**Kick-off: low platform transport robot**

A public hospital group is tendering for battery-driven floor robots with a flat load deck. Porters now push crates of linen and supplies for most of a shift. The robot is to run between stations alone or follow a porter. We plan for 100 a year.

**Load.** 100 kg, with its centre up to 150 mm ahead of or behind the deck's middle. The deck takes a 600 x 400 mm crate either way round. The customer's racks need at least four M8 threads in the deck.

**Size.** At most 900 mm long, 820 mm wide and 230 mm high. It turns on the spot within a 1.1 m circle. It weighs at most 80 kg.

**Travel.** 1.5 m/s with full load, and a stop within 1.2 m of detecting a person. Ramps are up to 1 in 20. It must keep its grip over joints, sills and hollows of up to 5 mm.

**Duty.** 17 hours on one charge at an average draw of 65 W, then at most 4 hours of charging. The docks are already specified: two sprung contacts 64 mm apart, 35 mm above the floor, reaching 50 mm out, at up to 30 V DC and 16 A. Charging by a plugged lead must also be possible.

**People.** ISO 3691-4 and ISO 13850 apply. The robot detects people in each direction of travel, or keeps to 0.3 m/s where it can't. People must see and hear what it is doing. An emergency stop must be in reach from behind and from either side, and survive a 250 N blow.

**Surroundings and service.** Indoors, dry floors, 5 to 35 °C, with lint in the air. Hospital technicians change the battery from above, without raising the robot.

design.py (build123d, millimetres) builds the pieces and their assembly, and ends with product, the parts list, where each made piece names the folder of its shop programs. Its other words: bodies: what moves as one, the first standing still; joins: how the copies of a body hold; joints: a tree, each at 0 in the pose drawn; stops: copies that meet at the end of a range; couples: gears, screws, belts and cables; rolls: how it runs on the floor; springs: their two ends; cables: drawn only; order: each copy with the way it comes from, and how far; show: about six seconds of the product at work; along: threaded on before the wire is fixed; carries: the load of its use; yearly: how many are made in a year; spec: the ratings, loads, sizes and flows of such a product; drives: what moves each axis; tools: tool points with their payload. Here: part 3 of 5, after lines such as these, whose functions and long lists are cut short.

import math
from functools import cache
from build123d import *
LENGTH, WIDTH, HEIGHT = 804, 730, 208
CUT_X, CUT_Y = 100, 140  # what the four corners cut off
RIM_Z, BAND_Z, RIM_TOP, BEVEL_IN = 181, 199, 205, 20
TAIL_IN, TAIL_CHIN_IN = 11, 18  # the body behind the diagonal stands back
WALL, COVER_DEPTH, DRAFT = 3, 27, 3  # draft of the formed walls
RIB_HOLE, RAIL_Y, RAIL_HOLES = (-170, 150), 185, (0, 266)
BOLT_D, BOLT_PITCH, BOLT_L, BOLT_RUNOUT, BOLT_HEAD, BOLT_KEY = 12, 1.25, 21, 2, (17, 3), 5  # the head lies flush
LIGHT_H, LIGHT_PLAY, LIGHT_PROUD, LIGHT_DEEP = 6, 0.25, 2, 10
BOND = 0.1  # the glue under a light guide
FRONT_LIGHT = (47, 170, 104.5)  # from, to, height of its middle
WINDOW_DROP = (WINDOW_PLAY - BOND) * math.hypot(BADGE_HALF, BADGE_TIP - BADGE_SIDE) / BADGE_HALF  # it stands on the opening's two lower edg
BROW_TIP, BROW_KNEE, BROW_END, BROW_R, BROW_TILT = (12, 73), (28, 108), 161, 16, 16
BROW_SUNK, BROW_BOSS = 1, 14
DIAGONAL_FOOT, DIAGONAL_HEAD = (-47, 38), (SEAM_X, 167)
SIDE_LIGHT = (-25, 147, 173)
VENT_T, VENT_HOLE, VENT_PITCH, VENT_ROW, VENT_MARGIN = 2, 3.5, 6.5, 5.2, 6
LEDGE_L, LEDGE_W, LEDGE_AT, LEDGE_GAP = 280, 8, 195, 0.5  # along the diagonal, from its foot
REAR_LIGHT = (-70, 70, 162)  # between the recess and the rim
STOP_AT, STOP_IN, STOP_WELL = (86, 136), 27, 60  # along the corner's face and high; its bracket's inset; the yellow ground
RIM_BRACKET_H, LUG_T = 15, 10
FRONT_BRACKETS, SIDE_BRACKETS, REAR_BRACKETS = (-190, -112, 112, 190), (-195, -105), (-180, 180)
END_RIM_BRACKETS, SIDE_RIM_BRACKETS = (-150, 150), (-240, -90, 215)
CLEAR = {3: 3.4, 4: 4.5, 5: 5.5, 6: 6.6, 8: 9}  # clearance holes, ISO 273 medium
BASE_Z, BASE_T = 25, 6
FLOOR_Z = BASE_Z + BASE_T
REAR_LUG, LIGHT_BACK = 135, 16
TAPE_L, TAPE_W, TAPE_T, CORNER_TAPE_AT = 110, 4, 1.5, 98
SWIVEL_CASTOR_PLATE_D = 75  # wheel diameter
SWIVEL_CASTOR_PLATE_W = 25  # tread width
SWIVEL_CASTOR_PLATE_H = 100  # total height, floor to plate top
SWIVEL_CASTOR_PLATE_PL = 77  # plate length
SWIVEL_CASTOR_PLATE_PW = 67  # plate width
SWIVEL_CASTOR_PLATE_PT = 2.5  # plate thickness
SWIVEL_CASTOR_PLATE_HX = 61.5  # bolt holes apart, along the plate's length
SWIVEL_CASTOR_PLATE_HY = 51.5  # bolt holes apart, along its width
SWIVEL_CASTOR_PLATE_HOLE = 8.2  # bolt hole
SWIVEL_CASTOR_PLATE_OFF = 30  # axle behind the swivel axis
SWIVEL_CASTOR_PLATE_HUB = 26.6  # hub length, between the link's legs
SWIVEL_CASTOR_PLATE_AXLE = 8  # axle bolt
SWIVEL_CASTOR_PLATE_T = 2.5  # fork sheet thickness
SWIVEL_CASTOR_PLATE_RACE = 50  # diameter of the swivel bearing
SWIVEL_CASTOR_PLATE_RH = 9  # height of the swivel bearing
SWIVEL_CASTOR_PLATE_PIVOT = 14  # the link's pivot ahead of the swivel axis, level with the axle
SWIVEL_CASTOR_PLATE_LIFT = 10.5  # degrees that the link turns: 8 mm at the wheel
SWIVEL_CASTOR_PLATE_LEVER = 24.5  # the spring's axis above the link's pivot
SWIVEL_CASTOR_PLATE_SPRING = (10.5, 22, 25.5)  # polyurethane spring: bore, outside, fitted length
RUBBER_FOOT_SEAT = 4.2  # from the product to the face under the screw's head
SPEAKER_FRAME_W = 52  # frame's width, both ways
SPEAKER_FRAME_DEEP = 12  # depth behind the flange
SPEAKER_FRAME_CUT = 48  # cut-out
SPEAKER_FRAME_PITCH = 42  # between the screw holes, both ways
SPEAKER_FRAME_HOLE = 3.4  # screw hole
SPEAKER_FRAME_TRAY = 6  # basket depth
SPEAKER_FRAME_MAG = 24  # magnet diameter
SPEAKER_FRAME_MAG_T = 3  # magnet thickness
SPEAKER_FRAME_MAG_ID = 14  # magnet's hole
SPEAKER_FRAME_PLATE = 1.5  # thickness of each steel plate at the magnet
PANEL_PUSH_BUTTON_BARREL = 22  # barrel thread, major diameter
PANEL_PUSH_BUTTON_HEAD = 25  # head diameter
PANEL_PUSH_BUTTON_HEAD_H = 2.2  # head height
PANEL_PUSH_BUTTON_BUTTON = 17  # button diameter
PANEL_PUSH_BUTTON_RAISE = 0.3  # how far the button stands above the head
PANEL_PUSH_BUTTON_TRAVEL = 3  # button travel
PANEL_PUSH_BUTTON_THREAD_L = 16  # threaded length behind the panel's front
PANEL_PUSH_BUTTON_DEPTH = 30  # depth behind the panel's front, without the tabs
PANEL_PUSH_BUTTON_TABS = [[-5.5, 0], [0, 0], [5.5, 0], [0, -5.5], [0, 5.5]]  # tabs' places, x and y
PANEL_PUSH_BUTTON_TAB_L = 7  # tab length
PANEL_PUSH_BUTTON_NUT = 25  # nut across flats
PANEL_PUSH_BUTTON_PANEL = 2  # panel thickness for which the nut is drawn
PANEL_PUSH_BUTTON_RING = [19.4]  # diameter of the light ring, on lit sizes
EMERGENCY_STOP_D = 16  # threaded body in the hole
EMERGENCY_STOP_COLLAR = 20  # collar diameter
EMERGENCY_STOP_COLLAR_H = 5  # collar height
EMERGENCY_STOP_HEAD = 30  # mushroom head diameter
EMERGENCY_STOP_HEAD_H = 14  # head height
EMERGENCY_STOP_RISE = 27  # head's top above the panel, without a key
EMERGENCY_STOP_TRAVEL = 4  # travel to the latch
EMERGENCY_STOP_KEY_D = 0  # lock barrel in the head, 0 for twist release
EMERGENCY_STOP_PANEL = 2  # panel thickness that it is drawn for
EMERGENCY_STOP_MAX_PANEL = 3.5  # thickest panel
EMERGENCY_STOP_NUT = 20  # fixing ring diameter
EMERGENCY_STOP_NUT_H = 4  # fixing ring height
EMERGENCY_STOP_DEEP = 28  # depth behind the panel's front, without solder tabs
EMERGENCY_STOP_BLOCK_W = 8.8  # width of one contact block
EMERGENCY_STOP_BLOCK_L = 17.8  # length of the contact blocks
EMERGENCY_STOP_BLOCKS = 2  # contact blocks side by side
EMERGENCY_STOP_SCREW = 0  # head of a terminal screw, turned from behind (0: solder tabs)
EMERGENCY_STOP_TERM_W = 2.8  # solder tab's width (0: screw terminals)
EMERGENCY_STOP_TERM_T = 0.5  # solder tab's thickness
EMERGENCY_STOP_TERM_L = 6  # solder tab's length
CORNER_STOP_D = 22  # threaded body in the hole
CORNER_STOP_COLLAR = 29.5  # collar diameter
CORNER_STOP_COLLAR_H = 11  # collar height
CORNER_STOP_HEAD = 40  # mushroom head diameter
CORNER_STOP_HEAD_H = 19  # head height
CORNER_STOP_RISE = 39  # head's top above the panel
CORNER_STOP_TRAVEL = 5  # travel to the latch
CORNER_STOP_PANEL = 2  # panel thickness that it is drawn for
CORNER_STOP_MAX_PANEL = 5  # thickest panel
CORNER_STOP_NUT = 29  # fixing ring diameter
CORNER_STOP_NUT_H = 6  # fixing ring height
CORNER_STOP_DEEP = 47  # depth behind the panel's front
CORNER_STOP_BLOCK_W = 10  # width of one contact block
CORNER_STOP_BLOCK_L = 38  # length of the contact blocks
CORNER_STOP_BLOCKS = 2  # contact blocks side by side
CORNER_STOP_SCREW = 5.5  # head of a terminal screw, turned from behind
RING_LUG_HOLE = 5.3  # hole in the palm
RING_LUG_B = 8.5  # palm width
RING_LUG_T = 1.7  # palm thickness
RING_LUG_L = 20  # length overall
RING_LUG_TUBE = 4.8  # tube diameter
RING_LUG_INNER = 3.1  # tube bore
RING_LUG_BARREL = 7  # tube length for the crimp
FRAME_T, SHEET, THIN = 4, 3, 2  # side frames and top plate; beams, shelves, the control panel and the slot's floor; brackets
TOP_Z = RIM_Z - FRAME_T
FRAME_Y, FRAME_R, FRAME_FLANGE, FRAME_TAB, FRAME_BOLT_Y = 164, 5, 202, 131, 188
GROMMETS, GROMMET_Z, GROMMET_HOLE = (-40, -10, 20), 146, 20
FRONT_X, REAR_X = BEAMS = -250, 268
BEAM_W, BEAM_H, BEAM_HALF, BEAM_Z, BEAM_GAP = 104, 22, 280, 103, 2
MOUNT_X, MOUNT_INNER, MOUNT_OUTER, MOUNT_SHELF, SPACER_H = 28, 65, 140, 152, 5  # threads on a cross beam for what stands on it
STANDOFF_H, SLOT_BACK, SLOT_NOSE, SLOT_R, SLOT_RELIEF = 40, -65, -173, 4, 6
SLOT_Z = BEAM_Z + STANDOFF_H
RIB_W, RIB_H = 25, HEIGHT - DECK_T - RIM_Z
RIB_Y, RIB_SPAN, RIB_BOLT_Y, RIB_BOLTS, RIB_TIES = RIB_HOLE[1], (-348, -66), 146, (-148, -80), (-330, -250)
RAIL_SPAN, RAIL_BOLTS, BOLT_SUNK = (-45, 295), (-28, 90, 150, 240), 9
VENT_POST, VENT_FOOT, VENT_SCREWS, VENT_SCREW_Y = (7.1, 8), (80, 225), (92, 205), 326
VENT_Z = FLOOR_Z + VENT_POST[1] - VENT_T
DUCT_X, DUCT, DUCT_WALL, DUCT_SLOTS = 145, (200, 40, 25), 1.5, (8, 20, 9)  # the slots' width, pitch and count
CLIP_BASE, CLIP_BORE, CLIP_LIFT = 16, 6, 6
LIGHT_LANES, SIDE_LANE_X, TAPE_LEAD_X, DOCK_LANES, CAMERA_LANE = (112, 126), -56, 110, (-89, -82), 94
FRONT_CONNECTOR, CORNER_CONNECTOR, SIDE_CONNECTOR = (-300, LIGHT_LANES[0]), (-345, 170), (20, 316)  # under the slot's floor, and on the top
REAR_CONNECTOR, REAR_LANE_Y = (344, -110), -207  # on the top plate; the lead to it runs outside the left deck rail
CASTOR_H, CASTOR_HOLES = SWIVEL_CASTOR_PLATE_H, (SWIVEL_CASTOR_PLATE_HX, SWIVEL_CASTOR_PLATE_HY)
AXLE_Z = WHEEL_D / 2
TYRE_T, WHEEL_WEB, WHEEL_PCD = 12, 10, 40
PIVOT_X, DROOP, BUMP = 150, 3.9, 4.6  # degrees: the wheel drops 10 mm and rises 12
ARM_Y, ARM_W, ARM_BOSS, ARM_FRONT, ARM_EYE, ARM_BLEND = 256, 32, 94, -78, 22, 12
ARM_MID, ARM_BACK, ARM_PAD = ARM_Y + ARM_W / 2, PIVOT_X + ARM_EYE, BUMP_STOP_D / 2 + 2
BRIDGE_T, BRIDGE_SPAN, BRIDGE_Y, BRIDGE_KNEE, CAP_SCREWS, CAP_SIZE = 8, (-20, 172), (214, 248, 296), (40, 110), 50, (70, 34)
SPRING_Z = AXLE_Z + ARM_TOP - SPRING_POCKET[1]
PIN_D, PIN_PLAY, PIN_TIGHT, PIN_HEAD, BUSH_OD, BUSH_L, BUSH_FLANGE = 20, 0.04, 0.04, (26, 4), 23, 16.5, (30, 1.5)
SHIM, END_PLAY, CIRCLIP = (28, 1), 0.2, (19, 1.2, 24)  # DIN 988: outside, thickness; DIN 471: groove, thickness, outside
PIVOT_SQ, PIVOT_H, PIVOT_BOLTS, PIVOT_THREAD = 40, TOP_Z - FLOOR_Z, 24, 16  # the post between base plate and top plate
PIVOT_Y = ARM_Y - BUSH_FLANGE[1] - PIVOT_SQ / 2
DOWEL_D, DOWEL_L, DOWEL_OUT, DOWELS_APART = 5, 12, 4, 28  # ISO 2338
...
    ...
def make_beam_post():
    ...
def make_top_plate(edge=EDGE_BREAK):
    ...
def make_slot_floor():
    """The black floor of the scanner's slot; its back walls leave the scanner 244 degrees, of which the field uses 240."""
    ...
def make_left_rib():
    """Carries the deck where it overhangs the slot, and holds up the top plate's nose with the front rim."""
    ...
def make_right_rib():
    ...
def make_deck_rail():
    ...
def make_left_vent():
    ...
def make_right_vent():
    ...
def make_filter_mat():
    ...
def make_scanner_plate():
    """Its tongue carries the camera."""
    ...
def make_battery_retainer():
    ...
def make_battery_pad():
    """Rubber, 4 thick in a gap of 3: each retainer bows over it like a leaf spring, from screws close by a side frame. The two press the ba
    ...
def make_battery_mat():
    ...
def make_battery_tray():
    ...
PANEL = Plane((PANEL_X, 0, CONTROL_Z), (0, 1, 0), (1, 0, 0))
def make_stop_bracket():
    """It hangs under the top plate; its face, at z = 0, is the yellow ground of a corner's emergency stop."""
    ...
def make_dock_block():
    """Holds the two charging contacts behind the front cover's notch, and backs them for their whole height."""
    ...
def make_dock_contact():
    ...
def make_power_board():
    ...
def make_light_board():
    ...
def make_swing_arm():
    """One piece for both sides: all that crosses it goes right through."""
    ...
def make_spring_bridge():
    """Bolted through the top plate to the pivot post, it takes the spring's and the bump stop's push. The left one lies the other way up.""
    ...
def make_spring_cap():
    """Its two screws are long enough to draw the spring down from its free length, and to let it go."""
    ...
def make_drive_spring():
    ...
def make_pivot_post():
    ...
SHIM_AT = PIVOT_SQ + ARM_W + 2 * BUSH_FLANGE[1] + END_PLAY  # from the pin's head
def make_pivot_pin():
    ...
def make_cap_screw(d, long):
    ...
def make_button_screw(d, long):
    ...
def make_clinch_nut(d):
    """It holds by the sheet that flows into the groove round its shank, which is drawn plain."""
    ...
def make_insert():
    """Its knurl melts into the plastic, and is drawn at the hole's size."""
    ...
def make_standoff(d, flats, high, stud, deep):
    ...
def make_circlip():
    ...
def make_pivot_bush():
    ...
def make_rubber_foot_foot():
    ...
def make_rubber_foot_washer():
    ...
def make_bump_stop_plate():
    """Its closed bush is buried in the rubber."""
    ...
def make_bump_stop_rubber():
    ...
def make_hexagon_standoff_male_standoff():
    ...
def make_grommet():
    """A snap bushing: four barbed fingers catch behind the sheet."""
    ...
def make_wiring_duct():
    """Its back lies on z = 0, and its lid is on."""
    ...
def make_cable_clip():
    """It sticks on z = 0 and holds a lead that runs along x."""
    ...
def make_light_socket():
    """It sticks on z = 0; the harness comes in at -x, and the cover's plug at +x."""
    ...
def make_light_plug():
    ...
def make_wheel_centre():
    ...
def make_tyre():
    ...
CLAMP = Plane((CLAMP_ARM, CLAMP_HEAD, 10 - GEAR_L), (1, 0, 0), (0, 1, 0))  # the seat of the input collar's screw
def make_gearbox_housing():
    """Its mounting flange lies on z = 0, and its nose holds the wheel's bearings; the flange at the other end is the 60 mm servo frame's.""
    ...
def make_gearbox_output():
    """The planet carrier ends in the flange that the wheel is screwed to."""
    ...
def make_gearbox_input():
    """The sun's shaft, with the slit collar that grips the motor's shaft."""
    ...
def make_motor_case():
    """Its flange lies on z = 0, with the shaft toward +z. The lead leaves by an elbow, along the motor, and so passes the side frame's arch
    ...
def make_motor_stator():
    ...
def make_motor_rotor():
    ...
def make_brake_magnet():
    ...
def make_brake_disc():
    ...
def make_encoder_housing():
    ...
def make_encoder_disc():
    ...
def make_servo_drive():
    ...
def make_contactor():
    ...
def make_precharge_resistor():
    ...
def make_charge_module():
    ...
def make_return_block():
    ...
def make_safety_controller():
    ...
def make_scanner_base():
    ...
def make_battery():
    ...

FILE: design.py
def make_battery_plug(name):
    _, wide, high = PLUGS[name]
    with BuildPart() as plug:
        Box(PLUG_L, wide, high, align=(Align.MAX, Align.CENTER, Align.CENTER))
        fillet(plug.edges().filter_by(Axis.X), 2)
        Box(11, wide - 5.96, high - 5.96, align=(Align.MIN, Align.CENTER, Align.CENTER))
    return plug.part


def make_charge_socket():
    return turned((0, -6), (15, -6), (15, 8), (SOCKET_D, 8), (SOCKET_D, 2), (24, 2), (24, 0), (SOCKET_D, 0), (SOCKET_D, -10), (16, -10), (16, -SOCKET_DEEP), (0, -SOCKET_DEEP))


def make_earthing_strap():
    """Conductive rubber that trails on the floor. It folds under a few newtons, so it carries none of the weight."""
    strap = bent([(-10, -THIN / 2), (12, -THIN / 2), (12, THIN / 2 - BASE_Z), (24, THIN / 2 - BASE_Z)], THIN, THIN, Plane.XZ, -STRAP_W / 2, STRAP_W / 2)
    with BuildPart() as piece:
        add(strap)
        Hole(CLEAR[4] / 2)
    return piece.part


def make_strip(size):
    with BuildPart() as strip:
        Box(*size, align=DOWN)
    return strip.part


def make_swivel_castor_plate_plate():
    with BuildPart() as plate:
        with Locations((0, 0, -SWIVEL_CASTOR_PLATE_PT / 2)):
            Box(SWIVEL_CASTOR_PLATE_PL, SWIVEL_CASTOR_PLATE_PW, SWIVEL_CASTOR_PLATE_PT)
        fillet(plate.edges().filter_by(Axis.Z), 2.5 * SWIVEL_CASTOR_PLATE_PT)
        with GridLocations(SWIVEL_CASTOR_PLATE_HX, SWIVEL_CASTOR_PLATE_HY, 2, 2):
            Hole(SWIVEL_CASTOR_PLATE_HOLE / 2)
        with Locations((0, 0, -SWIVEL_CASTOR_PLATE_PT)):  # upper ball race
            Cone(0.36 * SWIVEL_CASTOR_PLATE_RACE, 0.46 * SWIVEL_CASTOR_PLATE_RACE, 0.45 * SWIVEL_CASTOR_PLATE_RH, rotation=(180, 0, 0), align=(Align.CENTER, Align.CENTER, Align.MIN))
        floor = SWIVEL_CASTOR_PLATE_PT + SWIVEL_CASTOR_PLATE_RH + SWIVEL_CASTOR_PLATE_T
        Cylinder(SWIVEL_CASTOR_PLATE_AXLE / 2 + 1, floor + 0.2, align=DOWN)  # king pin, riveted under the fork
        with Locations((0, 0, -floor - 0.2)):
            Cone(0.8 * SWIVEL_CASTOR_PLATE_AXLE + 1, 0.6 * SWIVEL_CASTOR_PLATE_AXLE, 0.3 * SWIVEL_CASTOR_PLATE_AXLE, rotation=(180, 0, 0), align=(Align.CENTER, Align.CENTER, Align.MIN))
        Cylinder(0.8 * SWIVEL_CASTOR_PLATE_AXLE, SWIVEL_CASTOR_PLATE_PT, mode=Mode.SUBTRACT)  # the pin's head lies sunk in the plate
    return plate.part


LINK_AT = Vector(SWIVEL_CASTOR_PLATE_PIVOT, 0, SWIVEL_CASTOR_PLATE_D / 2 - SWIVEL_CASTOR_PLATE_H)
CASTOR_SPRING = Plane(LINK_AT + (SWIVEL_CASTOR_PLATE_T, 0, SWIVEL_CASTOR_PLATE_LEVER), (0, 1, 0), (1, 0, 0))  # its seat on the link


def make_swivel_castor_plate_fork():
    """A tie rod through the spring holds the link up, and a sleeve on the rod ends its travel."""
    top, t, (bore, outside, long) = -SWIVEL_CASTOR_PLATE_PT - SWIVEL_CASTOR_PLATE_RH, SWIVEL_CASTOR_PLATE_T, SWIVEL_CASTOR_PLATE_SPRING
    inside, sleeve, lift = SWIVEL_CASTOR_PLATE_HUB + 2 * t + 0.4, bore - 0.5, math.radians(SWIVEL_CASTOR_PLATE_LIFT)
    stroke = t / math.cos(lift) - t + (SWIVEL_CASTOR_PLATE_LEVER + sleeve / 2) * math.tan(lift)
    rod = turned((0, -t - 3), (12, -t - 3), (12, -t), (6, -t), (6, stroke), (sleeve, stroke), (sleeve, long), (0, long))
    with BuildPart() as fork:
        with BuildSketch(Plane.YZ):  # bent sheet: a crown and two legs
            with Locations((0, top - SWIVEL_CASTOR_PLATE_H)):
                RectangleRounded(inside + 2 * t, 2 * SWIVEL_CASTOR_PLATE_H, 2.5 * t)
                RectangleRounded(inside, 2 * SWIVEL_CASTOR_PLATE_H - 2 * t, 1.5 * t, mode=Mode.SUBTRACT)
        extrude(amount=2 * SWIVEL_CASTOR_PLATE_D, both=True)
        with BuildSketch(Plane.XZ):  # outline from the side
            with Locations((LINK_AT.X, LINK_AT.Z)):
                Circle(1.3 * SWIVEL_CASTOR_PLATE_AXLE)
            with Locations((0, top - SWIVEL_CASTOR_PLATE_RH / 2)):
                Rectangle(SWIVEL_CASTOR_PLATE_RACE, SWIVEL_CASTOR_PLATE_RH)
            with Locations((CASTOR_SPRING.origin.X + long + t / 2, CASTOR_SPRING.origin.Z)):
                Rectangle(t, outside + 2)
            make_hull()
        extrude(amount=SWIVEL_CASTOR_PLATE_D, both=True, mode=Mode.INTERSECT)
        with Locations(CASTOR_SPRING.offset(long)):  # the wall that the spring presses on
            Box(inside, outside + 2, t, align=UP)
        add(CASTOR_SPRING.location * rod)
        with Locations((0, 0, top)):  # lower ball race
            Cone(SWIVEL_CASTOR_PLATE_RACE / 2, 0.46 * SWIVEL_CASTOR_PLATE_RACE, 0.5 * SWIVEL_CASTOR_PLATE_RH, align=UP)
            Cylinder(SWIVEL_CASTOR_PLATE_AXLE / 2 + 1.1, 3 * SWIVEL_CASTOR_PLATE_RH, mode=Mode.SUBTRACT)
        with Locations(Location(LINK_AT, (90, 0, 0))):
            Cylinder(SWIVEL_CASTOR_PLATE_AXLE / 2, inside + 2 * t + 1.6 * SWIVEL_CASTOR_PLATE_AXLE)
        for side in (-1, 1):  # bolt head and nut
            with BuildSketch(Plane(LINK_AT + (0, side * (inside / 2 + t), 0), (1, 0, 0), (0, side, 0))):
                RegularPolygon(0.8 * SWIVEL_CASTOR_PLATE_AXLE, 6, major_radius=False)
            extrude(amount=0.65 * SWIVEL_CASTOR_PLATE_AXLE)
    return fork.part


def make_swivel_castor_plate_link():
    """It carries the wheel's axle, and its upright web presses on the spring."""
    t, outside, wide = SWIVEL_CASTOR_PLATE_T, SWIVEL_CASTOR_PLATE_SPRING[1], SWIVEL_CASTOR_PLATE_HUB + 2 * SWIVEL_CASTOR_PLATE_T
    with BuildPart() as link:
        with BuildSketch(Plane.XZ):
            with Locations((LINK_AT.X, LINK_AT.Z), (-SWIVEL_CASTOR_PLATE_OFF, LINK_AT.Z)):
                Circle(SWIVEL_CASTOR_PLATE_AXLE + 1)
            with Locations((CASTOR_SPRING.origin.X - t / 2, CASTOR_SPRING.origin.Z)):
                Rectangle(t, outside)
            make_hull()
        extrude(amount=wide / 2, both=True)
        Box(2 * SWIVEL_CASTOR_PLATE_H, SWIVEL_CASTOR_PLATE_HUB, 2 * SWIVEL_CASTOR_PLATE_H, mode=Mode.SUBTRACT)
        with Locations(CASTOR_SPRING):
            Box(SWIVEL_CASTOR_PLATE_HUB, outside, t, align=DOWN)
            Hole(4, 2 * t)
        with Locations(Location(LINK_AT, (90, 0, 0))):
            Hole(SWIVEL_CASTOR_PLATE_AXLE / 2 + 0.1, wide)
        with Locations(Location((-SWIVEL_CASTOR_PLATE_OFF, 0, LINK_AT.Z), (90, 0, 0))):  # riveted axle
            Cylinder(SWIVEL_CASTOR_PLATE_AXLE / 2, wide + 2 * t)
    return link.part


def make_swivel_castor_plate_wheel():
    with BuildPart() as wheel:
        with Locations(Location((-SWIVEL_CASTOR_PLATE_OFF, 0, SWIVEL_CASTOR_PLATE_D / 2 - SWIVEL_CASTOR_PLATE_H), (90, 0, 0))):
            Cylinder(SWIVEL_CASTOR_PLATE_D / 2, SWIVEL_CASTOR_PLATE_W)
        fillet(wheel.edges().filter_by(GeomType.CIRCLE), 0.16 * SWIVEL_CASTOR_PLATE_W)
        for side in (-1, 1):
            with Locations(Location((-SWIVEL_CASTOR_PLATE_OFF, side * SWIVEL_CASTOR_PLATE_W / 2, SWIVEL_CASTOR_PLATE_D / 2 - SWIVEL_CASTOR_PLATE_H), (90, 0, 0))):
                Cylinder(0.38 * SWIVEL_CASTOR_PLATE_D, 0.06 * SWIVEL_CASTOR_PLATE_W, mode=Mode.SUBTRACT)  # the rim lies in from the tread
                Cylinder(0.33 * SWIVEL_CASTOR_PLATE_D, 0.6 * SWIVEL_CASTOR_PLATE_W, mode=Mode.SUBTRACT)
        with Locations(Location((-SWIVEL_CASTOR_PLATE_OFF, 0, SWIVEL_CASTOR_PLATE_D / 2 - SWIVEL_CASTOR_PLATE_H), (90, 0, 0))):
            Cylinder(0.9 * SWIVEL_CASTOR_PLATE_AXLE + 2, SWIVEL_CASTOR_PLATE_HUB - 0.4)
            Cylinder(SWIVEL_CASTOR_PLATE_AXLE / 2 + 0.1, 2 * SWIVEL_CASTOR_PLATE_HUB, mode=Mode.SUBTRACT)
    return wheel.part


def make_speaker_frame_frame():
    a, b = SPEAKER_FRAME_CUT / 2 - 1.5, min(SPEAKER_FRAME_MAG / 2 + 3, SPEAKER_FRAME_CUT / 2 - 2)
    with BuildPart() as frame:
        with BuildSketch(Plane.XZ):  # 0.8 mm sheet, pressed to a bowl
            with BuildLine():
                Polyline((0, -SPEAKER_FRAME_TRAY), (b, -SPEAKER_FRAME_TRAY), (a + 0.9, 0), (a + 0.9, 0.8), (a, 0.8), (b - 0.9, -SPEAKER_FRAME_TRAY + 0.8), (0, -SPEAKER_FRAME_TRAY + 0.8), close=True)
            make_face()
        revolve(axis=Axis.Z)
        with PolarLocations((a + b) / 2, 4):
            with Locations((0, 0, -SPEAKER_FRAME_TRAY * 0.48)):
                Box(12, SPEAKER_FRAME_CUT * 0.42, SPEAKER_FRAME_TRAY * 0.5, mode=Mode.SUBTRACT)  # windows behind the cone
        with BuildSketch():
            with BuildSketch(mode=Mode.PRIVATE) as rounds:
                Circle(SPEAKER_FRAME_W / 2)
                with GridLocations(SPEAKER_FRAME_PITCH, SPEAKER_FRAME_PITCH, 2, 2):
                    Circle(SPEAKER_FRAME_HOLE)
            make_hull(rounds.sketch.edges())
            Circle(a, mode=Mode.SUBTRACT)
            with GridLocations(SPEAKER_FRAME_PITCH, SPEAKER_FRAME_PITCH, 2, 2):
                Circle(SPEAKER_FRAME_HOLE / 2, mode=Mode.SUBTRACT)
        extrude(amount=0.8)
        with Locations((0, 0, -SPEAKER_FRAME_TRAY), (0, 0, -SPEAKER_FRAME_TRAY - SPEAKER_FRAME_PLATE - SPEAKER_FRAME_MAG_T)):
            Cylinder(SPEAKER_FRAME_MAG / 2 - 1, SPEAKER_FRAME_PLATE, align=(Align.CENTER, Align.CENTER, Align.MAX))
        with Locations((0, 0, -SPEAKER_FRAME_TRAY)):
            Cylinder(SPEAKER_FRAME_MAG_ID / 2 - 2, SPEAKER_FRAME_DEEP - SPEAKER_FRAME_TRAY, align=(Align.CENTER, Align.CENTER, Align.MAX))  # the pole
    return frame.part


def make_speaker_frame_magnet():
    with BuildPart() as magnet:
        with Locations((0, 0, -SPEAKER_FRAME_TRAY - SPEAKER_FRAME_PLATE)):
            Cylinder(SPEAKER_FRAME_MAG / 2, SPEAKER_FRAME_MAG_T, align=(Align.CENTER, Align.CENTER, Align.MAX))
            Cylinder(SPEAKER_FRAME_MAG_ID / 2, SPEAKER_FRAME_MAG_T, align=(Align.CENTER, Align.CENTER, Align.MAX), mode=Mode.SUBTRACT)
        chamfer(magnet.edges().filter_by(GeomType.CIRCLE), 0.5)
    return magnet.part


def make_speaker_frame_cone():
    a, c, low, roll = SPEAKER_FRAME_CUT / 2 - 1.5, SPEAKER_FRAME_MAG_ID / 2 - 1.4, -SPEAKER_FRAME_TRAY + 2.5, 0.08 * SPEAKER_FRAME_W
    with BuildPart() as cone:
        with BuildSketch(Plane.XZ):  # edge, half-round roll, cone and dust cap: one curve drawn twice, 0.4 mm apart
            with BuildLine():
                for z in (0.8, 1.2):
                    Line((a + 1.5, z), (a - 0.5, z))
                    ThreePointArc((a - 0.5, z), (a - 0.5 - roll / 2, z + 0.35 * roll), (a - 0.5 - roll, z))
                    Line((a - 0.5 - roll, z), (c, low + z))
                    ThreePointArc((c, low + z), (c / 2, low + z + 0.26 * c), (0, low + z + 0.35 * c))
                Line((a + 1.5, 0.8), (a + 1.5, 1.2))
                Line((0, low + 0.35 * c + 0.8), (0, low + 0.35 * c + 1.2))
            make_face()
        revolve(axis=Axis.Z)
        with BuildSketch(Plane.XY.offset(0.8)):  # the card ring that holds the edge down
            Circle(SPEAKER_FRAME_W / 2 - 0.5)
            Circle(a + 0.5, mode=Mode.SUBTRACT)
            with GridLocations(SPEAKER_FRAME_PITCH, SPEAKER_FRAME_PITCH, 2, 2):
                Circle(SPEAKER_FRAME_HOLE, mode=Mode.SUBTRACT)
        extrude(amount=1.2)
    return cone.part


def make_speaker_frame_terminals():
    inner = SPEAKER_FRAME_MAG / 2 - 0.9
    long = min(SPEAKER_FRAME_CUT / 2 - 0.8, SPEAKER_FRAME_MAG / 2 + 8) - inner  # so that the tags pass the cut-out
    with BuildPart() as terminals:
        with Locations((0, -inner, -SPEAKER_FRAME_TRAY)):
            Box(10, 2.8, 1, align=(Align.CENTER, Align.MAX, Align.MAX))  # fibre board under the bowl's floor
        with Locations((-3, -inner, -SPEAKER_FRAME_TRAY - 1), (3, -inner, -SPEAKER_FRAME_TRAY - 1)):
            Box(2.4, long, 0.5, align=(Align.CENTER, Align.MAX, Align.MAX))
    return terminals.part


def make_panel_push_button_body():
    with BuildPart() as body:
        with Locations((0, 0, PANEL_PUSH_BUTTON_HEAD_H / 2)):
            Cylinder(PANEL_PUSH_BUTTON_HEAD / 2, PANEL_PUSH_BUTTON_HEAD_H)
        chamfer(body.edges().sort_by(Axis.Z)[-1], 0.8)
        with Locations((0, 0, -PANEL_PUSH_BUTTON_THREAD_L / 2)):
            Cylinder(PANEL_PUSH_BUTTON_BARREL / 2, PANEL_PUSH_BUTTON_THREAD_L)
        with Locations((0, 0, -PANEL_PUSH_BUTTON_DEPTH / 2)):
            Cylinder(PANEL_PUSH_BUTTON_BARREL / 2 - 1, PANEL_PUSH_BUTTON_DEPTH)  # plastic switch block
        with Locations(*[(x, y, -PANEL_PUSH_BUTTON_DEPTH - PANEL_PUSH_BUTTON_TAB_L / 2) for x, y in PANEL_PUSH_BUTTON_TABS]):
            Box(0.5, 2.2 if PANEL_PUSH_BUTTON_BARREL < 14 else 2.8, PANEL_PUSH_BUTTON_TAB_L)
        with Locations(*[Location((x, y, -PANEL_PUSH_BUTTON_DEPTH - PANEL_PUSH_BUTTON_TAB_L + 2), (0, 90, 0)) for x, y in PANEL_PUSH_BUTTON_TABS]):
            Cylinder(0.6, 1, mode=Mode.SUBTRACT)
        for ring in PANEL_PUSH_BUTTON_RING:  # light ring round the button
            with Locations((0, 0, PANEL_PUSH_BUTTON_HEAD_H)):
                Cylinder(ring / 2, 0.5, mode=Mode.SUBTRACT)
        with Locations((0, 0, PANEL_PUSH_BUTTON_HEAD_H - 2.6 - PANEL_PUSH_BUTTON_TRAVEL)):
            Cylinder(PANEL_PUSH_BUTTON_BUTTON / 2 + 0.1, 9, align=(Align.CENTER, Align.CENTER, Align.MIN), mode=Mode.SUBTRACT)
    return body.part


def make_panel_push_button_button():
    with BuildPart() as button:
        with Locations((0, 0, PANEL_PUSH_BUTTON_HEAD_H - 2.5)):
            Cylinder(PANEL_PUSH_BUTTON_BUTTON / 2, 2.5 + PANEL_PUSH_BUTTON_RAISE, align=(Align.CENTER, Align.CENTER, Align.MIN))
        fillet(button.edges().sort_by(Axis.Z)[-1], 0.25)
    return button.part

def make_panel_push_button_nut():
    with BuildPart() as nut:
        with BuildSketch(Plane.XY.offset(-PANEL_PUSH_BUTTON_PANEL)):
            RegularPolygon(PANEL_PUSH_BUTTON_NUT / 2, 6, major_radius=False)
            Circle(PANEL_PUSH_BUTTON_BARREL / 2 + 0.04, mode=Mode.SUBTRACT)
        extrude(amount=-3)
    return nut.part


def make_emergency_stop_body():
    with BuildPart() as body:
        Cylinder(EMERGENCY_STOP_COLLAR / 2, EMERGENCY_STOP_COLLAR_H, align=(Align.CENTER, Align.CENTER, Align.MIN))
        fillet(body.edges().group_by(Axis.Z)[-1], 1.2)
        Cylinder(EMERGENCY_STOP_D / 2, EMERGENCY_STOP_MAX_PANEL + EMERGENCY_STOP_NUT_H + 2, rotation=(180, 0, 0), align=(Align.CENTER, Align.CENTER, Align.MIN))
        with Locations((0, 0, EMERGENCY_STOP_COLLAR_H)):
            Cylinder(0.41 * EMERGENCY_STOP_D + 0.15, 2 * EMERGENCY_STOP_TRAVEL + 2, mode=Mode.SUBTRACT)  # the head's stem slides here
    return body.part


def make_emergency_stop_head():
    with BuildPart() as head:
        with Locations((0, 0, EMERGENCY_STOP_RISE - EMERGENCY_STOP_HEAD_H / 2)):
            Cylinder(EMERGENCY_STOP_HEAD / 2, EMERGENCY_STOP_HEAD_H)
        fillet(head.edges().group_by(Axis.Z)[-1], 0.5 * EMERGENCY_STOP_HEAD_H)
        fillet(head.edges().group_by(Axis.Z)[0], 1.5)
        with Locations((0, 0, EMERGENCY_STOP_COLLAR_H - 0.8)):
            Cylinder(0.41 * EMERGENCY_STOP_D, EMERGENCY_STOP_RISE - EMERGENCY_STOP_COLLAR_H - 2, align=(Align.CENTER, Align.CENTER, Align.MIN))
        if EMERGENCY_STOP_KEY_D:
            with Locations((0, 0, EMERGENCY_STOP_RISE - 1)):
                Cylinder(EMERGENCY_STOP_KEY_D / 2, 5, align=(Align.CENTER, Align.CENTER, Align.MIN))
            with Locations((0, 0, EMERGENCY_STOP_RISE + 4)):
                Box(2, 0.55 * EMERGENCY_STOP_KEY_D, 6, mode=Mode.SUBTRACT)  # keyway
        else:
            with BuildSketch(Plane.XY.offset(EMERGENCY_STOP_RISE)):  # arrows that show the way to turn
                for a in (0, 120, 240):
                    SlotArc(CenterArc((0, 0), 0.19 * EMERGENCY_STOP_HEAD, a, 60), 0.035 * EMERGENCY_STOP_HEAD)
                    with Locations(Location((0.19 * EMERGENCY_STOP_HEAD * math.cos(math.radians(a)), 0.19 * EMERGENCY_STOP_HEAD * math.sin(math.radians(a)), 0), (0, 0, a + 30))):
                        RegularPolygon(0.07 * EMERGENCY_STOP_HEAD, 3)
            extrude(amount=-0.7, mode=Mode.SUBTRACT)
    return head.part


def make_emergency_stop_nut():
    with BuildPart() as nut:
        with Locations((0, 0, -EMERGENCY_STOP_PANEL - EMERGENCY_STOP_NUT_H / 2)):
            Cylinder(EMERGENCY_STOP_NUT / 2, EMERGENCY_STOP_NUT_H)
            with PolarLocations(EMERGENCY_STOP_NUT / 2, 12):
                Cylinder(0.05 * EMERGENCY_STOP_NUT, EMERGENCY_STOP_NUT_H, mode=Mode.SUBTRACT)
            Cylinder(EMERGENCY_STOP_D / 2, EMERGENCY_STOP_NUT_H, mode=Mode.SUBTRACT)
    return nut.part


def make_emergency_stop_contacts():
    top = -EMERGENCY_STOP_MAX_PANEL - EMERGENCY_STOP_NUT_H - 2
    with BuildPart() as contacts:
        with Locations((0, 0, top - 3)):
            Box(EMERGENCY_STOP_COLLAR, EMERGENCY_STOP_COLLAR, 6)  # coupling on the body's end
        fillet(contacts.edges().filter_by(Axis.Z), 2)
        with Locations((0, 0, (top - 6 - EMERGENCY_STOP_DEEP) / 2)):
            with GridLocations(EMERGENCY_STOP_BLOCK_W, 0, EMERGENCY_STOP_BLOCKS, 1):
                Box(EMERGENCY_STOP_BLOCK_W - 0.3, EMERGENCY_STOP_BLOCK_L, EMERGENCY_STOP_DEEP + top - 6)
        if EMERGENCY_STOP_SCREW:
            with GridLocations(EMERGENCY_STOP_BLOCK_W, EMERGENCY_STOP_BLOCK_L, EMERGENCY_STOP_BLOCKS, 2):
                with Locations((0, 0, 8 - EMERGENCY_STOP_DEEP)):
                    Box(4.5, 12, 4.5, mode=Mode.SUBTRACT)  # the wire goes in at the block's end
            with GridLocations(EMERGENCY_STOP_BLOCK_W, EMERGENCY_STOP_BLOCK_L - 10, EMERGENCY_STOP_BLOCKS, 2):
                with Locations((0, 0, -EMERGENCY_STOP_DEEP)):
                    Cylinder(EMERGENCY_STOP_SCREW / 2 + 0.5, 6, mode=Mode.SUBTRACT)
                with Locations((0, 0, 2.2 - EMERGENCY_STOP_DEEP)):
                    Cylinder(EMERGENCY_STOP_SCREW / 2, 2.4)  # terminal screw, sunk
                with Locations((0, 0, 1 - EMERGENCY_STOP_DEEP)):
                    Box(EMERGENCY_STOP_SCREW, 1, 1.6, mode=Mode.SUBTRACT)
        else:
            with Locations((0, 0, -EMERGENCY_STOP_DEEP - EMERGENCY_STOP_TERM_L / 2)):
                with GridLocations(EMERGENCY_STOP_BLOCK_W, EMERGENCY_STOP_BLOCK_L - 1.6 * EMERGENCY_STOP_TERM_W, EMERGENCY_STOP_BLOCKS, 2):
                    Box(EMERGENCY_STOP_TERM_W, EMERGENCY_STOP_TERM_T, EMERGENCY_STOP_TERM_L)
    return contacts.part


def make_corner_stop_body():
    with BuildPart() as body:
        Cylinder(CORNER_STOP_COLLAR / 2, CORNER_STOP_COLLAR_H, align=UP)
        fillet(body.edges().group_by(Axis.Z)[-1], 1.2)
        Cylinder(CORNER_STOP_D / 2, CORNER_STOP_MAX_PANEL + CORNER_STOP_NUT_H + 2, align=DOWN)
        with Locations((0, 0, CORNER_STOP_COLLAR_H)):
            Cylinder(0.41 * CORNER_STOP_D + 0.15, 2 * CORNER_STOP_TRAVEL + 2, mode=Mode.SUBTRACT)  # the head's stem slides here
    return body.part


def make_corner_stop_head():
    with BuildPart() as head:
        with Locations((0, 0, CORNER_STOP_RISE)):
            Cylinder(CORNER_STOP_HEAD / 2, CORNER_STOP_HEAD_H, align=DOWN)
        fillet(head.edges().group_by(Axis.Z)[-1], 0.5 * CORNER_STOP_HEAD_H)
        fillet(head.edges().group_by(Axis.Z)[0], 1.5)
        with Locations((0, 0, CORNER_STOP_COLLAR_H - 0.8)):
            Cylinder(0.41 * CORNER_STOP_D, CORNER_STOP_RISE - CORNER_STOP_COLLAR_H - 2, align=UP)
    return head.part


def make_corner_stop_nut():
    with BuildPart() as nut:
        with Locations((0, 0, -CORNER_STOP_PANEL - CORNER_STOP_NUT_H / 2)):
            Cylinder(CORNER_STOP_NUT / 2, CORNER_STOP_NUT_H)
            with PolarLocations(CORNER_STOP_NUT / 2, 12):
                Cylinder(0.05 * CORNER_STOP_NUT, CORNER_STOP_NUT_H, mode=Mode.SUBTRACT)
            Cylinder(CORNER_STOP_D / 2, CORNER_STOP_NUT_H, mode=Mode.SUBTRACT)
    return nut.part


def make_corner_stop_contacts():
    top = -CORNER_STOP_MAX_PANEL - CORNER_STOP_NUT_H - 2
    with BuildPart() as contacts:
        with Locations((0, 0, top - 3)):
            Box(CORNER_STOP_COLLAR, CORNER_STOP_COLLAR, 6)  # coupling on the body's end
        fillet(contacts.edges().filter_by(Axis.Z), 2)
        with Locations((0, 0, -CORNER_STOP_DEEP)):
            with GridLocations(CORNER_STOP_BLOCK_W, 0, CORNER_STOP_BLOCKS, 1):
                Box(CORNER_STOP_BLOCK_W - 0.3, CORNER_STOP_BLOCK_L, CORNER_STOP_DEEP + top - 6, align=UP)
            with GridLocations(CORNER_STOP_BLOCK_W, CORNER_STOP_BLOCK_L - 10, CORNER_STOP_BLOCKS, 2):
                Cylinder(CORNER_STOP_SCREW / 2 + 0.5, 1, align=UP, mode=Mode.SUBTRACT)  # terminal screws, sunk
    return contacts.part


def make_ring_lug():
    end = RING_LUG_L - RING_LUG_B / 2
    with BuildPart() as lug:
        with BuildSketch():
            Circle(RING_LUG_B / 2)
            with Locations((RING_LUG_B / 4, 0)):
                Rectangle(RING_LUG_B / 2 + 0.2, RING_LUG_B)
            Circle(RING_LUG_HOLE / 2, mode=Mode.SUBTRACT)
        extrude(amount=RING_LUG_T)
        with BuildSketch(Plane.YZ.offset(RING_LUG_B / 2)):  # the flat palm opens into the tube
            with Locations((0, RING_LUG_T / 2)):
                RectangleRounded(RING_LUG_B, RING_LUG_T, 0.2 * RING_LUG_T)
        with BuildSketch(Plane.YZ.offset(end - RING_LUG_BARREL)):
            with Locations((0, RING_LUG_TUBE / 2)):
                RectangleRounded(RING_LUG_TUBE, RING_LUG_TUBE, RING_LUG_TUBE / 2 - 0.02)  # as good as round
        loft()
        with BuildSketch(Plane.YZ.offset(end - RING_LUG_BARREL)):
            with Locations((0, RING_LUG_TUBE / 2)):
                Circle(RING_LUG_TUBE / 2)
        extrude(amount=RING_LUG_BARREL)
        with BuildSketch(Plane.YZ.offset(end)):
            with Locations((0, RING_LUG_TUBE / 2)):
                Circle(RING_LUG_INNER / 2)
        extrude(amount=-RING_LUG_BARREL, mode=Mode.SUBTRACT)
        with Locations((end - RING_LUG_BARREL + 1.3, 0, RING_LUG_TUBE)):
            Cylinder(0.8, RING_LUG_TUBE, mode=Mode.SUBTRACT)  # to see that the wire is home
    return lug.part


# ---------------------------------------------------------------- Places

def over(places, z):
    return [Pos(x, y, z) for x, y in places]


def under(places, z):
    return [Pos(x, y, z) * Rot(180, 0, 0) for x, y in places]


def ring(circle, count, z, start=0, turn=0):
    return [Rot(0, 0, start + k * 360 / count) * Pos(circle / 2, 0, z) * Rot(turn, 0, 0) for k in range(count)]


def spot(place, *at):
    return tuple((place * Pos(*at)).position)


def diagonal(end, side):
    return [end * math.cos(math.radians(CORNER_TURN)), side * math.sin(math.radians(CORNER_TURN)), 0]


def on_corner(end, side, along, z, inset):
    """A place on a corner's face; end and side are -1 at the front and on the left."""
    face = Plane((end * LENGTH / 2, side * (WIDTH / 2 - CUT_Y), 0), (-end * CUT_X, side * CUT_Y, 0), (end * CUT_Y, side * CUT_X, 0))
    return face.location * Pos(along, z * face.y_dir.Z, -inset)


ARMS = [Plane((0, s * ARM_MID, AXLE_Z), (1, 0, 0), (0, -1, 0)).location for s in SIDES]
GEARS = [Plane((0, s * ARM_Y, AXLE_Z), (-s, 0, 0), (0, s, 0)).location for s in SIDES]
MOTORS = [gear * Pos(0, 0, -GEAR_L) for gear in GEARS]
PINS = [Plane((PIVOT_X, s * (PIVOT_Y - PIVOT_SQ / 2), AXLE_Z), (0, 0, 1), (0, s, 0)).location for s in SIDES]
FLIP, LAY = Rot(180, 0, 0), Rot(-90, 0, 0)
FLANKS = [(LEFT.location, 1), (RIGHT.location, -1)]
BUTTONS = [name for name in CONTROLS if name not in ("stop", "socket", "breaker")]
ON_PANEL = {name: PANEL.location * Pos(y, 0) for name, y in CONTROLS.items()}
ON_BATTERY = {name: Pos(BATTERY_X - BATTERY_CASE[0] / 2, y, PLUG_Z) for name, (y, _, _) in PLUGS.items()}
CASTOR_BOLTS = [p for at in CASTORS for p in grid(at, CASTOR_HOLES)]
FRONT_TAPE_AT, SIDE_TAPE_AT = (FRONT_LIGHT[0] + FRONT_LIGHT[1]) / 2, (SIDE_LIGHT[0] + SIDE_LIGHT[1]) / 2
BROW_Z = BROW_KNEE[1] - LIGHT_H / 2
TAPES = [*[FRONT.location * Pos(e * FRONT_TAPE_AT, FRONT_LIGHT[2], -LIGHT_BACK) for e in (1, -1)],
         *[on_corner(-1, s, CORNER_TAPE_AT, BROW_Z, BROW_SUNK + LIGHT_DEEP) for s in SIDES],
         *[flank * Pos(e * SIDE_TAPE_AT, SIDE_LIGHT[2], -LIGHT_BACK) for flank, e in FLANKS],
         REAR.location * Pos(0, REAR_LIGHT[2], -LIGHT_BACK)]
ANTENNAS = [on_corner(1, s, *ANTENNA_AT, TAIL_IN + WALL) for s in SIDES]
LEDGES = [flank * Plane((e * DIAGONAL_FOOT[0], DIAGONAL_FOOT[1], 0), (e, DIAGONAL_SLOPE, 0), Vector(-e * DIAGONAL_SLOPE, 1, 0).normalized() - Vector(0, 0, SLOPE)).location
          * Pos(LEDGE_AT, e * (TAIL_IN + VENT_T + LEDGE_GAP + LEDGE_W * (0.5 + SLOPE))) for flank, e in FLANKS]
STOPS = [on_corner(1, s, *STOP_AT, STOP_IN) * Rot(0, 0, 90 - 90 * s) for s in SIDES]
CAMERA = Pos(CAMERA_X, 0, MOUNT_Z - SHEET) * FLIP
ACROSS, RIB_LANE = Rot(0, 0, 90), (RIB_Y - RIB_W / 2 - CLIP_LIFT, RIM_Z + RIB_H / 2)
CLIPS_ON = {"Slot floor-1": under([*[p for at in ((-200, LIGHT_LANES[0]), (-245, LIGHT_LANES[0]), (-315, LIGHT_LANES[1])) for p in both(at)], *zip((-270, -230), DOCK_LANES), (-230, CAMERA_LANE), (-305, CAMERA_LANE)], SLOT_Z)
                            + [place * ACROSS for place in under(both((CORNER_CONNECTOR[0], CORNER_CONNECTOR[1] + 38)), SLOT_Z)],
            "Top plate-1": over(both((80, SIDE_CONNECTOR[1])), RIM_Z) + [place * ACROSS for y in (215, 290) for place in over(both((SIDE_LANE_X, y)), RIM_Z)]
                           + over([(20, REAR_LANE_Y), (230, REAR_LANE_Y)], RIM_Z) + [place * ACROSS for place in over([(REAR_CONNECTOR[0], -185), (REAR_CONNECTOR[0], -66)], RIM_Z)],
            **{f"{hand} rib-1": [Pos(x, s * (RIB_Y - RIB_W / 2), RIB_LANE[1]) * Rot(90 * s, 0, 0) for x in (-115, -82)] for hand, s in zip(("Left", "Right"), SIDES)}}
CONNECTORS_ON = {"Slot floor-1": [place * Rot(0, 0, 180) for place in under(both(FRONT_CONNECTOR), SLOT_Z)] + [place * Rot(0, 0, -90 * s) for s, place in zip(SIDES, under(both(CORNER_CONNECTOR), SLOT_Z))],
                 "Top plate-1": over(both(SIDE_CONNECTOR), RIM_Z) + [place * ACROSS for place in over([REAR_CONNECTOR], RIM_Z)]}
CONNECTORS = [place for places in CONNECTORS_ON.values() for place in places]  # one for each LED tape
BOARD_Z, LIGHT_Z = FLOOR_Z + BOARD_LIFT, TOP_Z + TOP_POST[1]
SPEAKER = Pos(*SPEAKER_AT, LIGHT_Z + SPEAKER_FLANGE) * Rot(0, 0, 90) * Rot(0, 180, 0)
TRAILING = [place * Rot(0, 0, 180) for place in over(CASTORS, CASTOR_H)]

if __name__ == "__main__":
    post, grommet, insert, guard = make_beam_post(), make_grommet(), make_insert(), make_splash_guard()
    bracket, tail_bracket, rim_bracket, rail = make_cover_bracket(), make_tail_bracket(), make_rim_bracket(), make_deck_rail()
    front_light, side_light, corner_light, tape, mat = make_front_light(), make_side_light(), make_corner_light(), make_strip((TAPE_L, TAPE_W, TAPE_T)), make_filter_mat()
    arm, bush, buffer, light_socket, light_plug = make_swing_arm(), make_pivot_bush(), make_rubber_foot_foot(), make_light_socket(), make_light_plug()
    plate, fork, link, castor = make_swivel_castor_plate_plate(), make_swivel_castor_plate_fork(), make_swivel_castor_plate_link(), make_swivel_castor_plate_wheel()
    deck_bolt, stop_bracket, bridge = make_deck_bolt(), make_stop_bracket(), make_spring_bridge()
    spacer, pillar, standoff = tube(4.3, 8, SPACER_H), make_standoff(4, 7, STANDOFF_H, 8, 10), make_hexagon_standoff_male_standoff()
    ledge, duct, clip, lug = make_vent_ledge(), make_wiring_duct(), make_cable_clip(), make_ring_lug()
    button_body, button, button_nut = make_panel_push_button_body(), make_panel_push_button_button(), make_panel_push_button_nut()
    assembly = Compound(children=[
        Pos(0, 0, BASE_Z) * make_base_plate(),  # Base plate-1
        Pos(0, 0, HEIGHT) * make_deck(),  # Deck-1
        FRONT.location * make_front_cover(),  # Front cover-1
        FRONT.location * Pos(0, -WINDOW_DROP, -WALL) * make_camera_window(),  # Camera window-1
        LEFT.location * make_left_cover(),  # Left cover-1
        RIGHT.location * make_right_cover(),  # Right cover-1
        REAR.location * make_rear_cover(),  # Rear cover-1
        FRONT.location * ACROSS_BED.inverse() * make_front_rim(),  # Front rim-1
        Pos() * make_left_corner(),  # Left corner-1
        Pos() * make_right_corner(),  # Right corner-1
        Pos() * make_left_rim_corner(),  # Left rim corner-1
        Pos() * make_right_rim_corner(),  # Right rim corner-1
        Pos() * make_left_rear_corner(),  # Left rear corner-1
        Pos() * make_right_rear_corner(),  # Right rear corner-1
        Pos() * make_left_vent(),  # Left vent-1
        Pos() * make_right_vent(),  # Right vent-1
        *[Pos(0, s * (WIDTH / 2 - TAIL_IN - VENT_T - MAT_T / 2), 0) * Rot(90, 0, 0) * mat for s in SIDES],  # Filter mat
        *[place * ledge for place in LEDGES],  # Vent ledge
        *[place * tube(4, *VENT_POST) for place in under(VENT_FEET, VENT_Z + VENT_T)],  # Vent standoff
        *[place * make_button_screw(4, 12) for place in under(VENT_FEET, BASE_Z)],  # Vent screw
        *[FRONT.location * Pos(0, FRONT_LIGHT[2] - LIGHT_PLAY + BOND) * Rot(0, 0, turn) * LAY * front_light for turn in (0, 180)],  # Front light
        *[on_corner(-1, s, 0, 0, BROW_SUNK + LIGHT_DEEP / 2) * Rot(90 + 90 * s, 0, 0) * corner_light for s in SIDES],  # Corner light
        *[flank * Pos(e * SIDE_TAPE_AT, SIDE_LIGHT[2] - LIGHT_PLAY + BOND) * LAY * side_light for flank, e in FLANKS],  # Side light
        REAR.location * Pos(0, REAR_LIGHT[2] - LIGHT_PLAY + BOND) * LAY * make_rear_light(),  # Rear light-1
        *[place * tape for place in TAPES],  # LED tape
        *[FRONT.location * Pos(u, FLOOR_Z, -WALL) * bracket for u in FRONT_BRACKETS],  # Cover bracket
        *[flank * Pos(e * u, FLOOR_Z, -WALL) * bracket for flank, e in FLANKS for u in SIDE_BRACKETS],  # Cover bracket
        *[REAR.location * Pos(u, FLOOR_Z, -TAIL_IN - WALL) * tail_bracket for u in REAR_BRACKETS],  # Tail bracket
        *[flank * Pos(e * u, RIM_Z, -WALL) * rim_bracket for flank, e in FLANKS for u in SIDE_RIM_BRACKETS],  # Rim bracket
        *[REAR.location * Pos(u, RIM_Z, -WALL) * rim_bracket for u in END_RIM_BRACKETS],  # Rim bracket
        *[place * insert for place in under(SKIRT_SCREWS, FLOOR_Z)],  # Cover insert
        *[place * make_button_screw(5, 12) for place in under(SKIRT_SCREWS, BASE_Z)],  # Cover screw
        *[place * make_button_screw(5, 16) for place in over(RIM_SCREWS, RIM_Z + LUG_T)],  # Rim screw
        *[place * deck_bolt for place in over(deck_holes(), HEIGHT - BOLT_HEAD[1])],  # Deck bolt
        Pos() * make_left_frame(),  # Left frame-1
        Pos() * make_right_frame(),  # Right frame-1
        Pos(FRONT_X, 0, BEAM_Z) * make_cross_beam(),  # Cross beam-1
        Pos(REAR_X, 0, BEAM_Z) * make_rear_beam(),  # Rear beam-1
        *[Pos(x, 0, 0) * Rot(0, 0, 90 - 90 * s) * guard for x in BEAMS for s in SIDES],  # Splash guard
        *[place * post for place in over(POSTS, FLOOR_Z)],  # Beam post
        Pos(0, 0, TOP_Z) * make_top_plate(),  # Top plate-1
        Pos(0, 0, SLOT_Z) * make_slot_floor(),  # Slot floor-1
        Pos(0, -RIB_Y, RIM_Z + RIB_H) * make_left_rib(),  # Left rib-1
        Pos(0, RIB_Y, RIM_Z + RIB_H) * make_right_rib(),  # Right rib-1
        *[Pos(0, s * RAIL_Y, RIM_Z + RIB_H) * rail for s in SIDES],  # Deck rail
        *[Pos(x, s * (FRAME_Y + FRAME_T), GROMMET_Z) * Rot(-90 * s, 0, 0) * grommet for s in SIDES for x in GROMMETS],  # Grommet
        *[Pos(DUCT_X, s * (FRAME_Y + FRAME_T), GROMMET_Z) * Rot(-90 * s, 0, 0) * duct for s in SIDES],  # Wiring duct
        *[place * clip for places in CLIPS_ON.values() for place in places],  # Cable clip
        *[place * light_socket for place in CONNECTORS],  # Light socket
        *[place * light_plug for place in CONNECTORS],  # Light plug
        *[place * make_clinch_nut(6) for place in over(FOOT_SCREWS, FLOOR_Z + FRAME_T) + over(SEAT_SCREWS, BEAM_Z + FRAME_T) + under(HEAD_SCREWS, TOP_Z - FRAME_T)],  # Frame nut
        *[place * make_clinch_nut(5) for place in under(RIM_SCREWS + RETAINER_FEET, TOP_Z)],  # Top plate nut
        *[place * make_clinch_nut(6) for place in under(TIE_SCREWS, TOP_Z)],  # Rib nut
        *[place * make_clinch_nut(4) for place in under(SCANNER_FEET + SLOT_FEET + SHELF_FEET, BEAM_Z - SHEET)],  # Beam nut
        *[place * make_button_screw(6, 16) for place in under(FOOT_SCREWS, BASE_Z)],  # Frame screw
        *[place * make_button_screw(6, 12) for place in under(SEAT_SCREWS, BEAM_Z - SHEET) + over(POSTS, BEAM_Z)],  # Beam screw
        *[place * make_button_screw(6, 16) for place in under(POSTS + PIVOT_SCREWS, BASE_Z)],  # Base screw
        *[place * make_button_screw(6, 25) for place in over(PIVOT_SCREWS, RIM_Z + BRIDGE_T)],  # Post screw
        *[place * make_cap_screw(6, 25) for place in over(HEAD_SCREWS, RIM_Z + RIB_H - BOLT_SUNK)],  # Rail screw
        *[place * make_cap_screw(6, 20) for place in over(TIE_SCREWS, RIM_Z + RIB_H - BOLT_SUNK)],  # Rib screw
        *[place * spacer for place in over(SCANNER_FEET + SHELF_FEET, BEAM_Z)],  # Spacer
        *[place * make_button_screw(4, 14) for place in over(SCANNER_FEET + SHELF_FEET, MOUNT_Z)],  # Mount screw
        *[place * pillar for place in over(SLOT_FEET, BEAM_Z)],  # Floor standoff
        *[place * make_button_screw(4, 8) for place in over(SLOT_FEET, SLOT_Z + SHEET)],  # Floor screw
        *[place * plate for place in TRAILING],  # Castor plate
        *[place * fork for place in TRAILING],  # Castor fork
        *[place * link for place in TRAILING],  # Castor link
        *[place * CASTOR_SPRING.location * tube(*SWIVEL_CASTOR_PLATE_SPRING) for place in TRAILING],  # Castor spring
        *[place * castor for place in TRAILING],  # Castor wheel
        *[place * make_button_screw(8, 12) for place in under(CASTOR_BOLTS, CASTOR_H - SWIVEL_CASTOR_PLATE_PT)],  # Castor bolt
        *[place * make_clinch_nut(8) for place in over(CASTOR_BOLTS, BEAM_Z)],  # Castor nut
        *[Pos(PIVOT_X, s * PIVOT_Y, FLOOR_Z) * Rot(0, 0, 90 - 90 * s) * make_pivot_post() for s in SIDES],  # Pivot post
        *[place * tube(0, DOWEL_D, DOWEL_L, 0.5) for place in over(PIVOT_DOWELS, FLOOR_Z - DOWEL_OUT)],  # Post dowel
        *[place * make_pivot_pin() for place in PINS],  # Pivot pin
        *[place * Pos(0, 0, SHIM_AT) * tube(PIN_D, *SHIM) for place in PINS],  # Pin shim
        *[place * Pos(0, 0, SHIM_AT + SHIM[1] + 0.05) * make_circlip() for place in PINS],  # Pin circlip
        *[place * buffer for place in under(BUFFERS, FLOOR_Z)],  # Buffer
        *[place * make_rubber_foot_washer() for place in under(BUFFERS, FLOOR_Z)],  # Buffer washer
        *[place * make_button_screw(5, 10) for place in over(BUFFERS, FLOOR_Z + RUBBER_FOOT_SEAT)],  # Buffer screw
        *[place * arm for place in ARMS],  # Swing arm
        *[place * Pos(PIVOT_X, 0) * Rot(turn, 0, 0) * Pos(0, 0, ARM_W / 2) * bush for place in ARMS for turn in (0, 180)],  # Pivot bush
        *[Pos(0, 0, RIM_Z + BRIDGE_T / 2) * Rot(90 - 90 * s, 0, 0) * bridge for s in SIDES],  # Spring bridge
        *[place * make_drive_spring() for place in over(SPRINGS, SPRING_Z)],  # Drive spring
        *[place * make_spring_cap() for place in over(SPRINGS, RIM_Z + BRIDGE_T)],  # Spring cap
        *[place * make_cap_screw(6, 30) for place in over(CAP_FEET, RIM_Z + BRIDGE_T + SHEET)],  # Spring screw
        *[place * make_bump_stop_rubber() for place in under(BUMP_STOPS, TOP_Z)],  # Bump stop
        *[place * make_bump_stop_plate() for place in under(BUMP_STOPS, TOP_Z)],  # Bump stop plate
        *[place * make_button_screw(8, 20) for place in over(BUMP_STOPS, RIM_Z + BRIDGE_T)],  # Bump stop screw
        *[place * make_wheel_centre() for place in GEARS],  # Wheel centre
        *[place * make_tyre() for place in GEARS],  # Tyre
        *[place * at * make_cap_screw(6, 18) for place in GEARS for at in ring(WHEEL_PCD, 6, OUTPUT_Z + WHEEL_WEB)],  # Wheel screw
        *[place * make_gearbox_housing() for place in GEARS],  # Gearbox housing
        *[place * make_gearbox_output() for place in GEARS],  # Gearbox output
        *[place * make_gearbox_input() for place in GEARS],  # Gearbox input
        *[place * CLAMP.location * make_cap_screw(4, 14) for place in GEARS],  # Collar screw
        *[place * at * make_cap_screw(5, 40) for place in GEARS for at in ring(GEAR_PCD, 4, ARM_W, 45)],  # Gearbox screw
        *[place * make_motor_case() for place in MOTORS],  # Motor case
        *[place * make_motor_stator() for place in MOTORS],  # Motor stator
        *[place * make_motor_rotor() for place in MOTORS],  # Motor rotor
        *[place * make_brake_magnet() for place in MOTORS],  # Brake magnet
        *[place * make_brake_disc() for place in MOTORS],  # Brake disc
        *[place * make_encoder_housing() for place in MOTORS],  # Encoder housing
        *[place * make_encoder_disc() for place in MOTORS],  # Encoder disc

        *[place * at * make_cap_screw(5, 20) for place in MOTORS for at in ring(FLANGE_PCD, 4, -FLANGE_T, 45, 180)],  # Motor screw
        Pos(BATTERY_X, 0, FLOOR_Z) * make_battery_tray(),  # Battery tray-1
        *[place * make_button_screw(4, 8) for place in over(TRAY_FEET, FLOOR_Z + THIN)],  # Tray screw
        Pos(BATTERY_X, 0, FLOOR_Z + THIN) * make_battery_mat(),  # Battery mat-1
        Pos(BATTERY_X, 0, BATTERY_Z) * make_battery(),  # Battery-1
        ON_BATTERY["main"] * make_battery_plug("main"),  # Battery plug-1
        ON_BATTERY["charge"] * make_battery_plug("charge"),  # Charge plug-1
        ON_BATTERY["signal"] * make_battery_plug("signal"),  # Signal plug-1
        *[place * make_battery_pad() for place in over(both((BATTERY_X, RETAINER_Y)), BATTERY_Z + BATTERY_CASE[2])],  # Battery pad
        *[place * make_battery_retainer() for place in over(both((0, RETAINER_Y)), RIM_Z)],  # Battery retainer
        *[place * make_button_screw(5, 10) for place in over(RETAINER_FEET, RIM_Z + SHEET)],  # Retainer screw
        *[place * make_servo_drive() for place in over(both(DRIVE_AT), FLOOR_Z)],  # Servo drive
        *[place * make_contactor() for place in over(both(CONTACTOR_AT), FLOOR_Z)],  # Contactor
        Pos(*PRECHARGE_AT, FLOOR_Z) * make_precharge_resistor(),  # Precharge resistor-1
        Pos(*CHARGE_AT, FLOOR_Z) * make_charge_module(),  # Charge module-1
        Pos(*RETURN_AT, FLOOR_Z) * make_return_block(),  # Return block-1
        Pos(*SAFETY_AT, FLOOR_Z) * make_safety_controller(),  # Safety controller-1
        *[Pos(*p, FLOOR_Z + (SHEET if p in PANEL_FEET else EAR_T)) * make_button_screw(4, 8) for p in CASE_SCREWS],  # Case screw
        Pos(*POWER_AT, BOARD_Z) * make_power_board(),  # Power board-1
        Pos(*LIGHT_AT, LIGHT_Z) * make_light_board(),  # Light board-1
        *[place * standoff for place in over(POWER_FEET, FLOOR_Z)],  # Board standoff
        *[place * tube(3, *TOP_POST) for place in over(LIGHT_FEET + SPEAKER_FEET, TOP_Z)],  # Top standoff
        *[place * make_button_screw(3, 6) for place in over(POWER_FEET, BOARD_Z + BOARD_T) + over(LIGHT_FEET, LIGHT_Z + BOARD_T)],  # Board screw
        SPEAKER * make_speaker_frame_frame(),  # Speaker frame-1
        SPEAKER * make_speaker_frame_magnet(),  # Speaker magnet-1
        SPEAKER * make_speaker_frame_cone(),  # Speaker cone-1
        SPEAKER * make_speaker_frame_terminals(),  # Speaker terminals-1
        *[place * make_button_screw(3, 6) for place in over(SPEAKER_FEET, LIGHT_Z + SPEAKER_FLANGE)],  # Speaker screw
        Pos(*DOCK_AT, FLOOR_Z) * make_dock_block(),  # Dock block-1
        *[place * insert for place in over(CONTACTS, FLOOR_Z + DOCK_BLOCK[2])],  # Dock insert
        *[place * make_dock_contact() for place in over(CONTACTS, FLOOR_Z + DOCK_BLOCK[2])],  # Dock contact
        *[place * Rot(0, 0, -90) * lug for place in over(CONTACTS, FLOOR_Z + DOCK_BLOCK[2] + THIN)],  # Ring terminal
        *[place * make_button_screw(5, 10) for place in over(CONTACTS, FLOOR_Z + DOCK_BLOCK[2] + THIN + RING_LUG_T)],  # Contact screw
        *[place * make_button_screw(4, 12) for place in over(DOCK_FEET, FLOOR_Z + DOCK_EAR)],  # Dock screw
        Pos(0, 0, MOUNT_Z - SHEET) * make_scanner_plate(),  # Scanner plate-1
        Pos(SCANNER_X, 0, MOUNT_Z) * make_scanner_base(),  # Scanner base-1
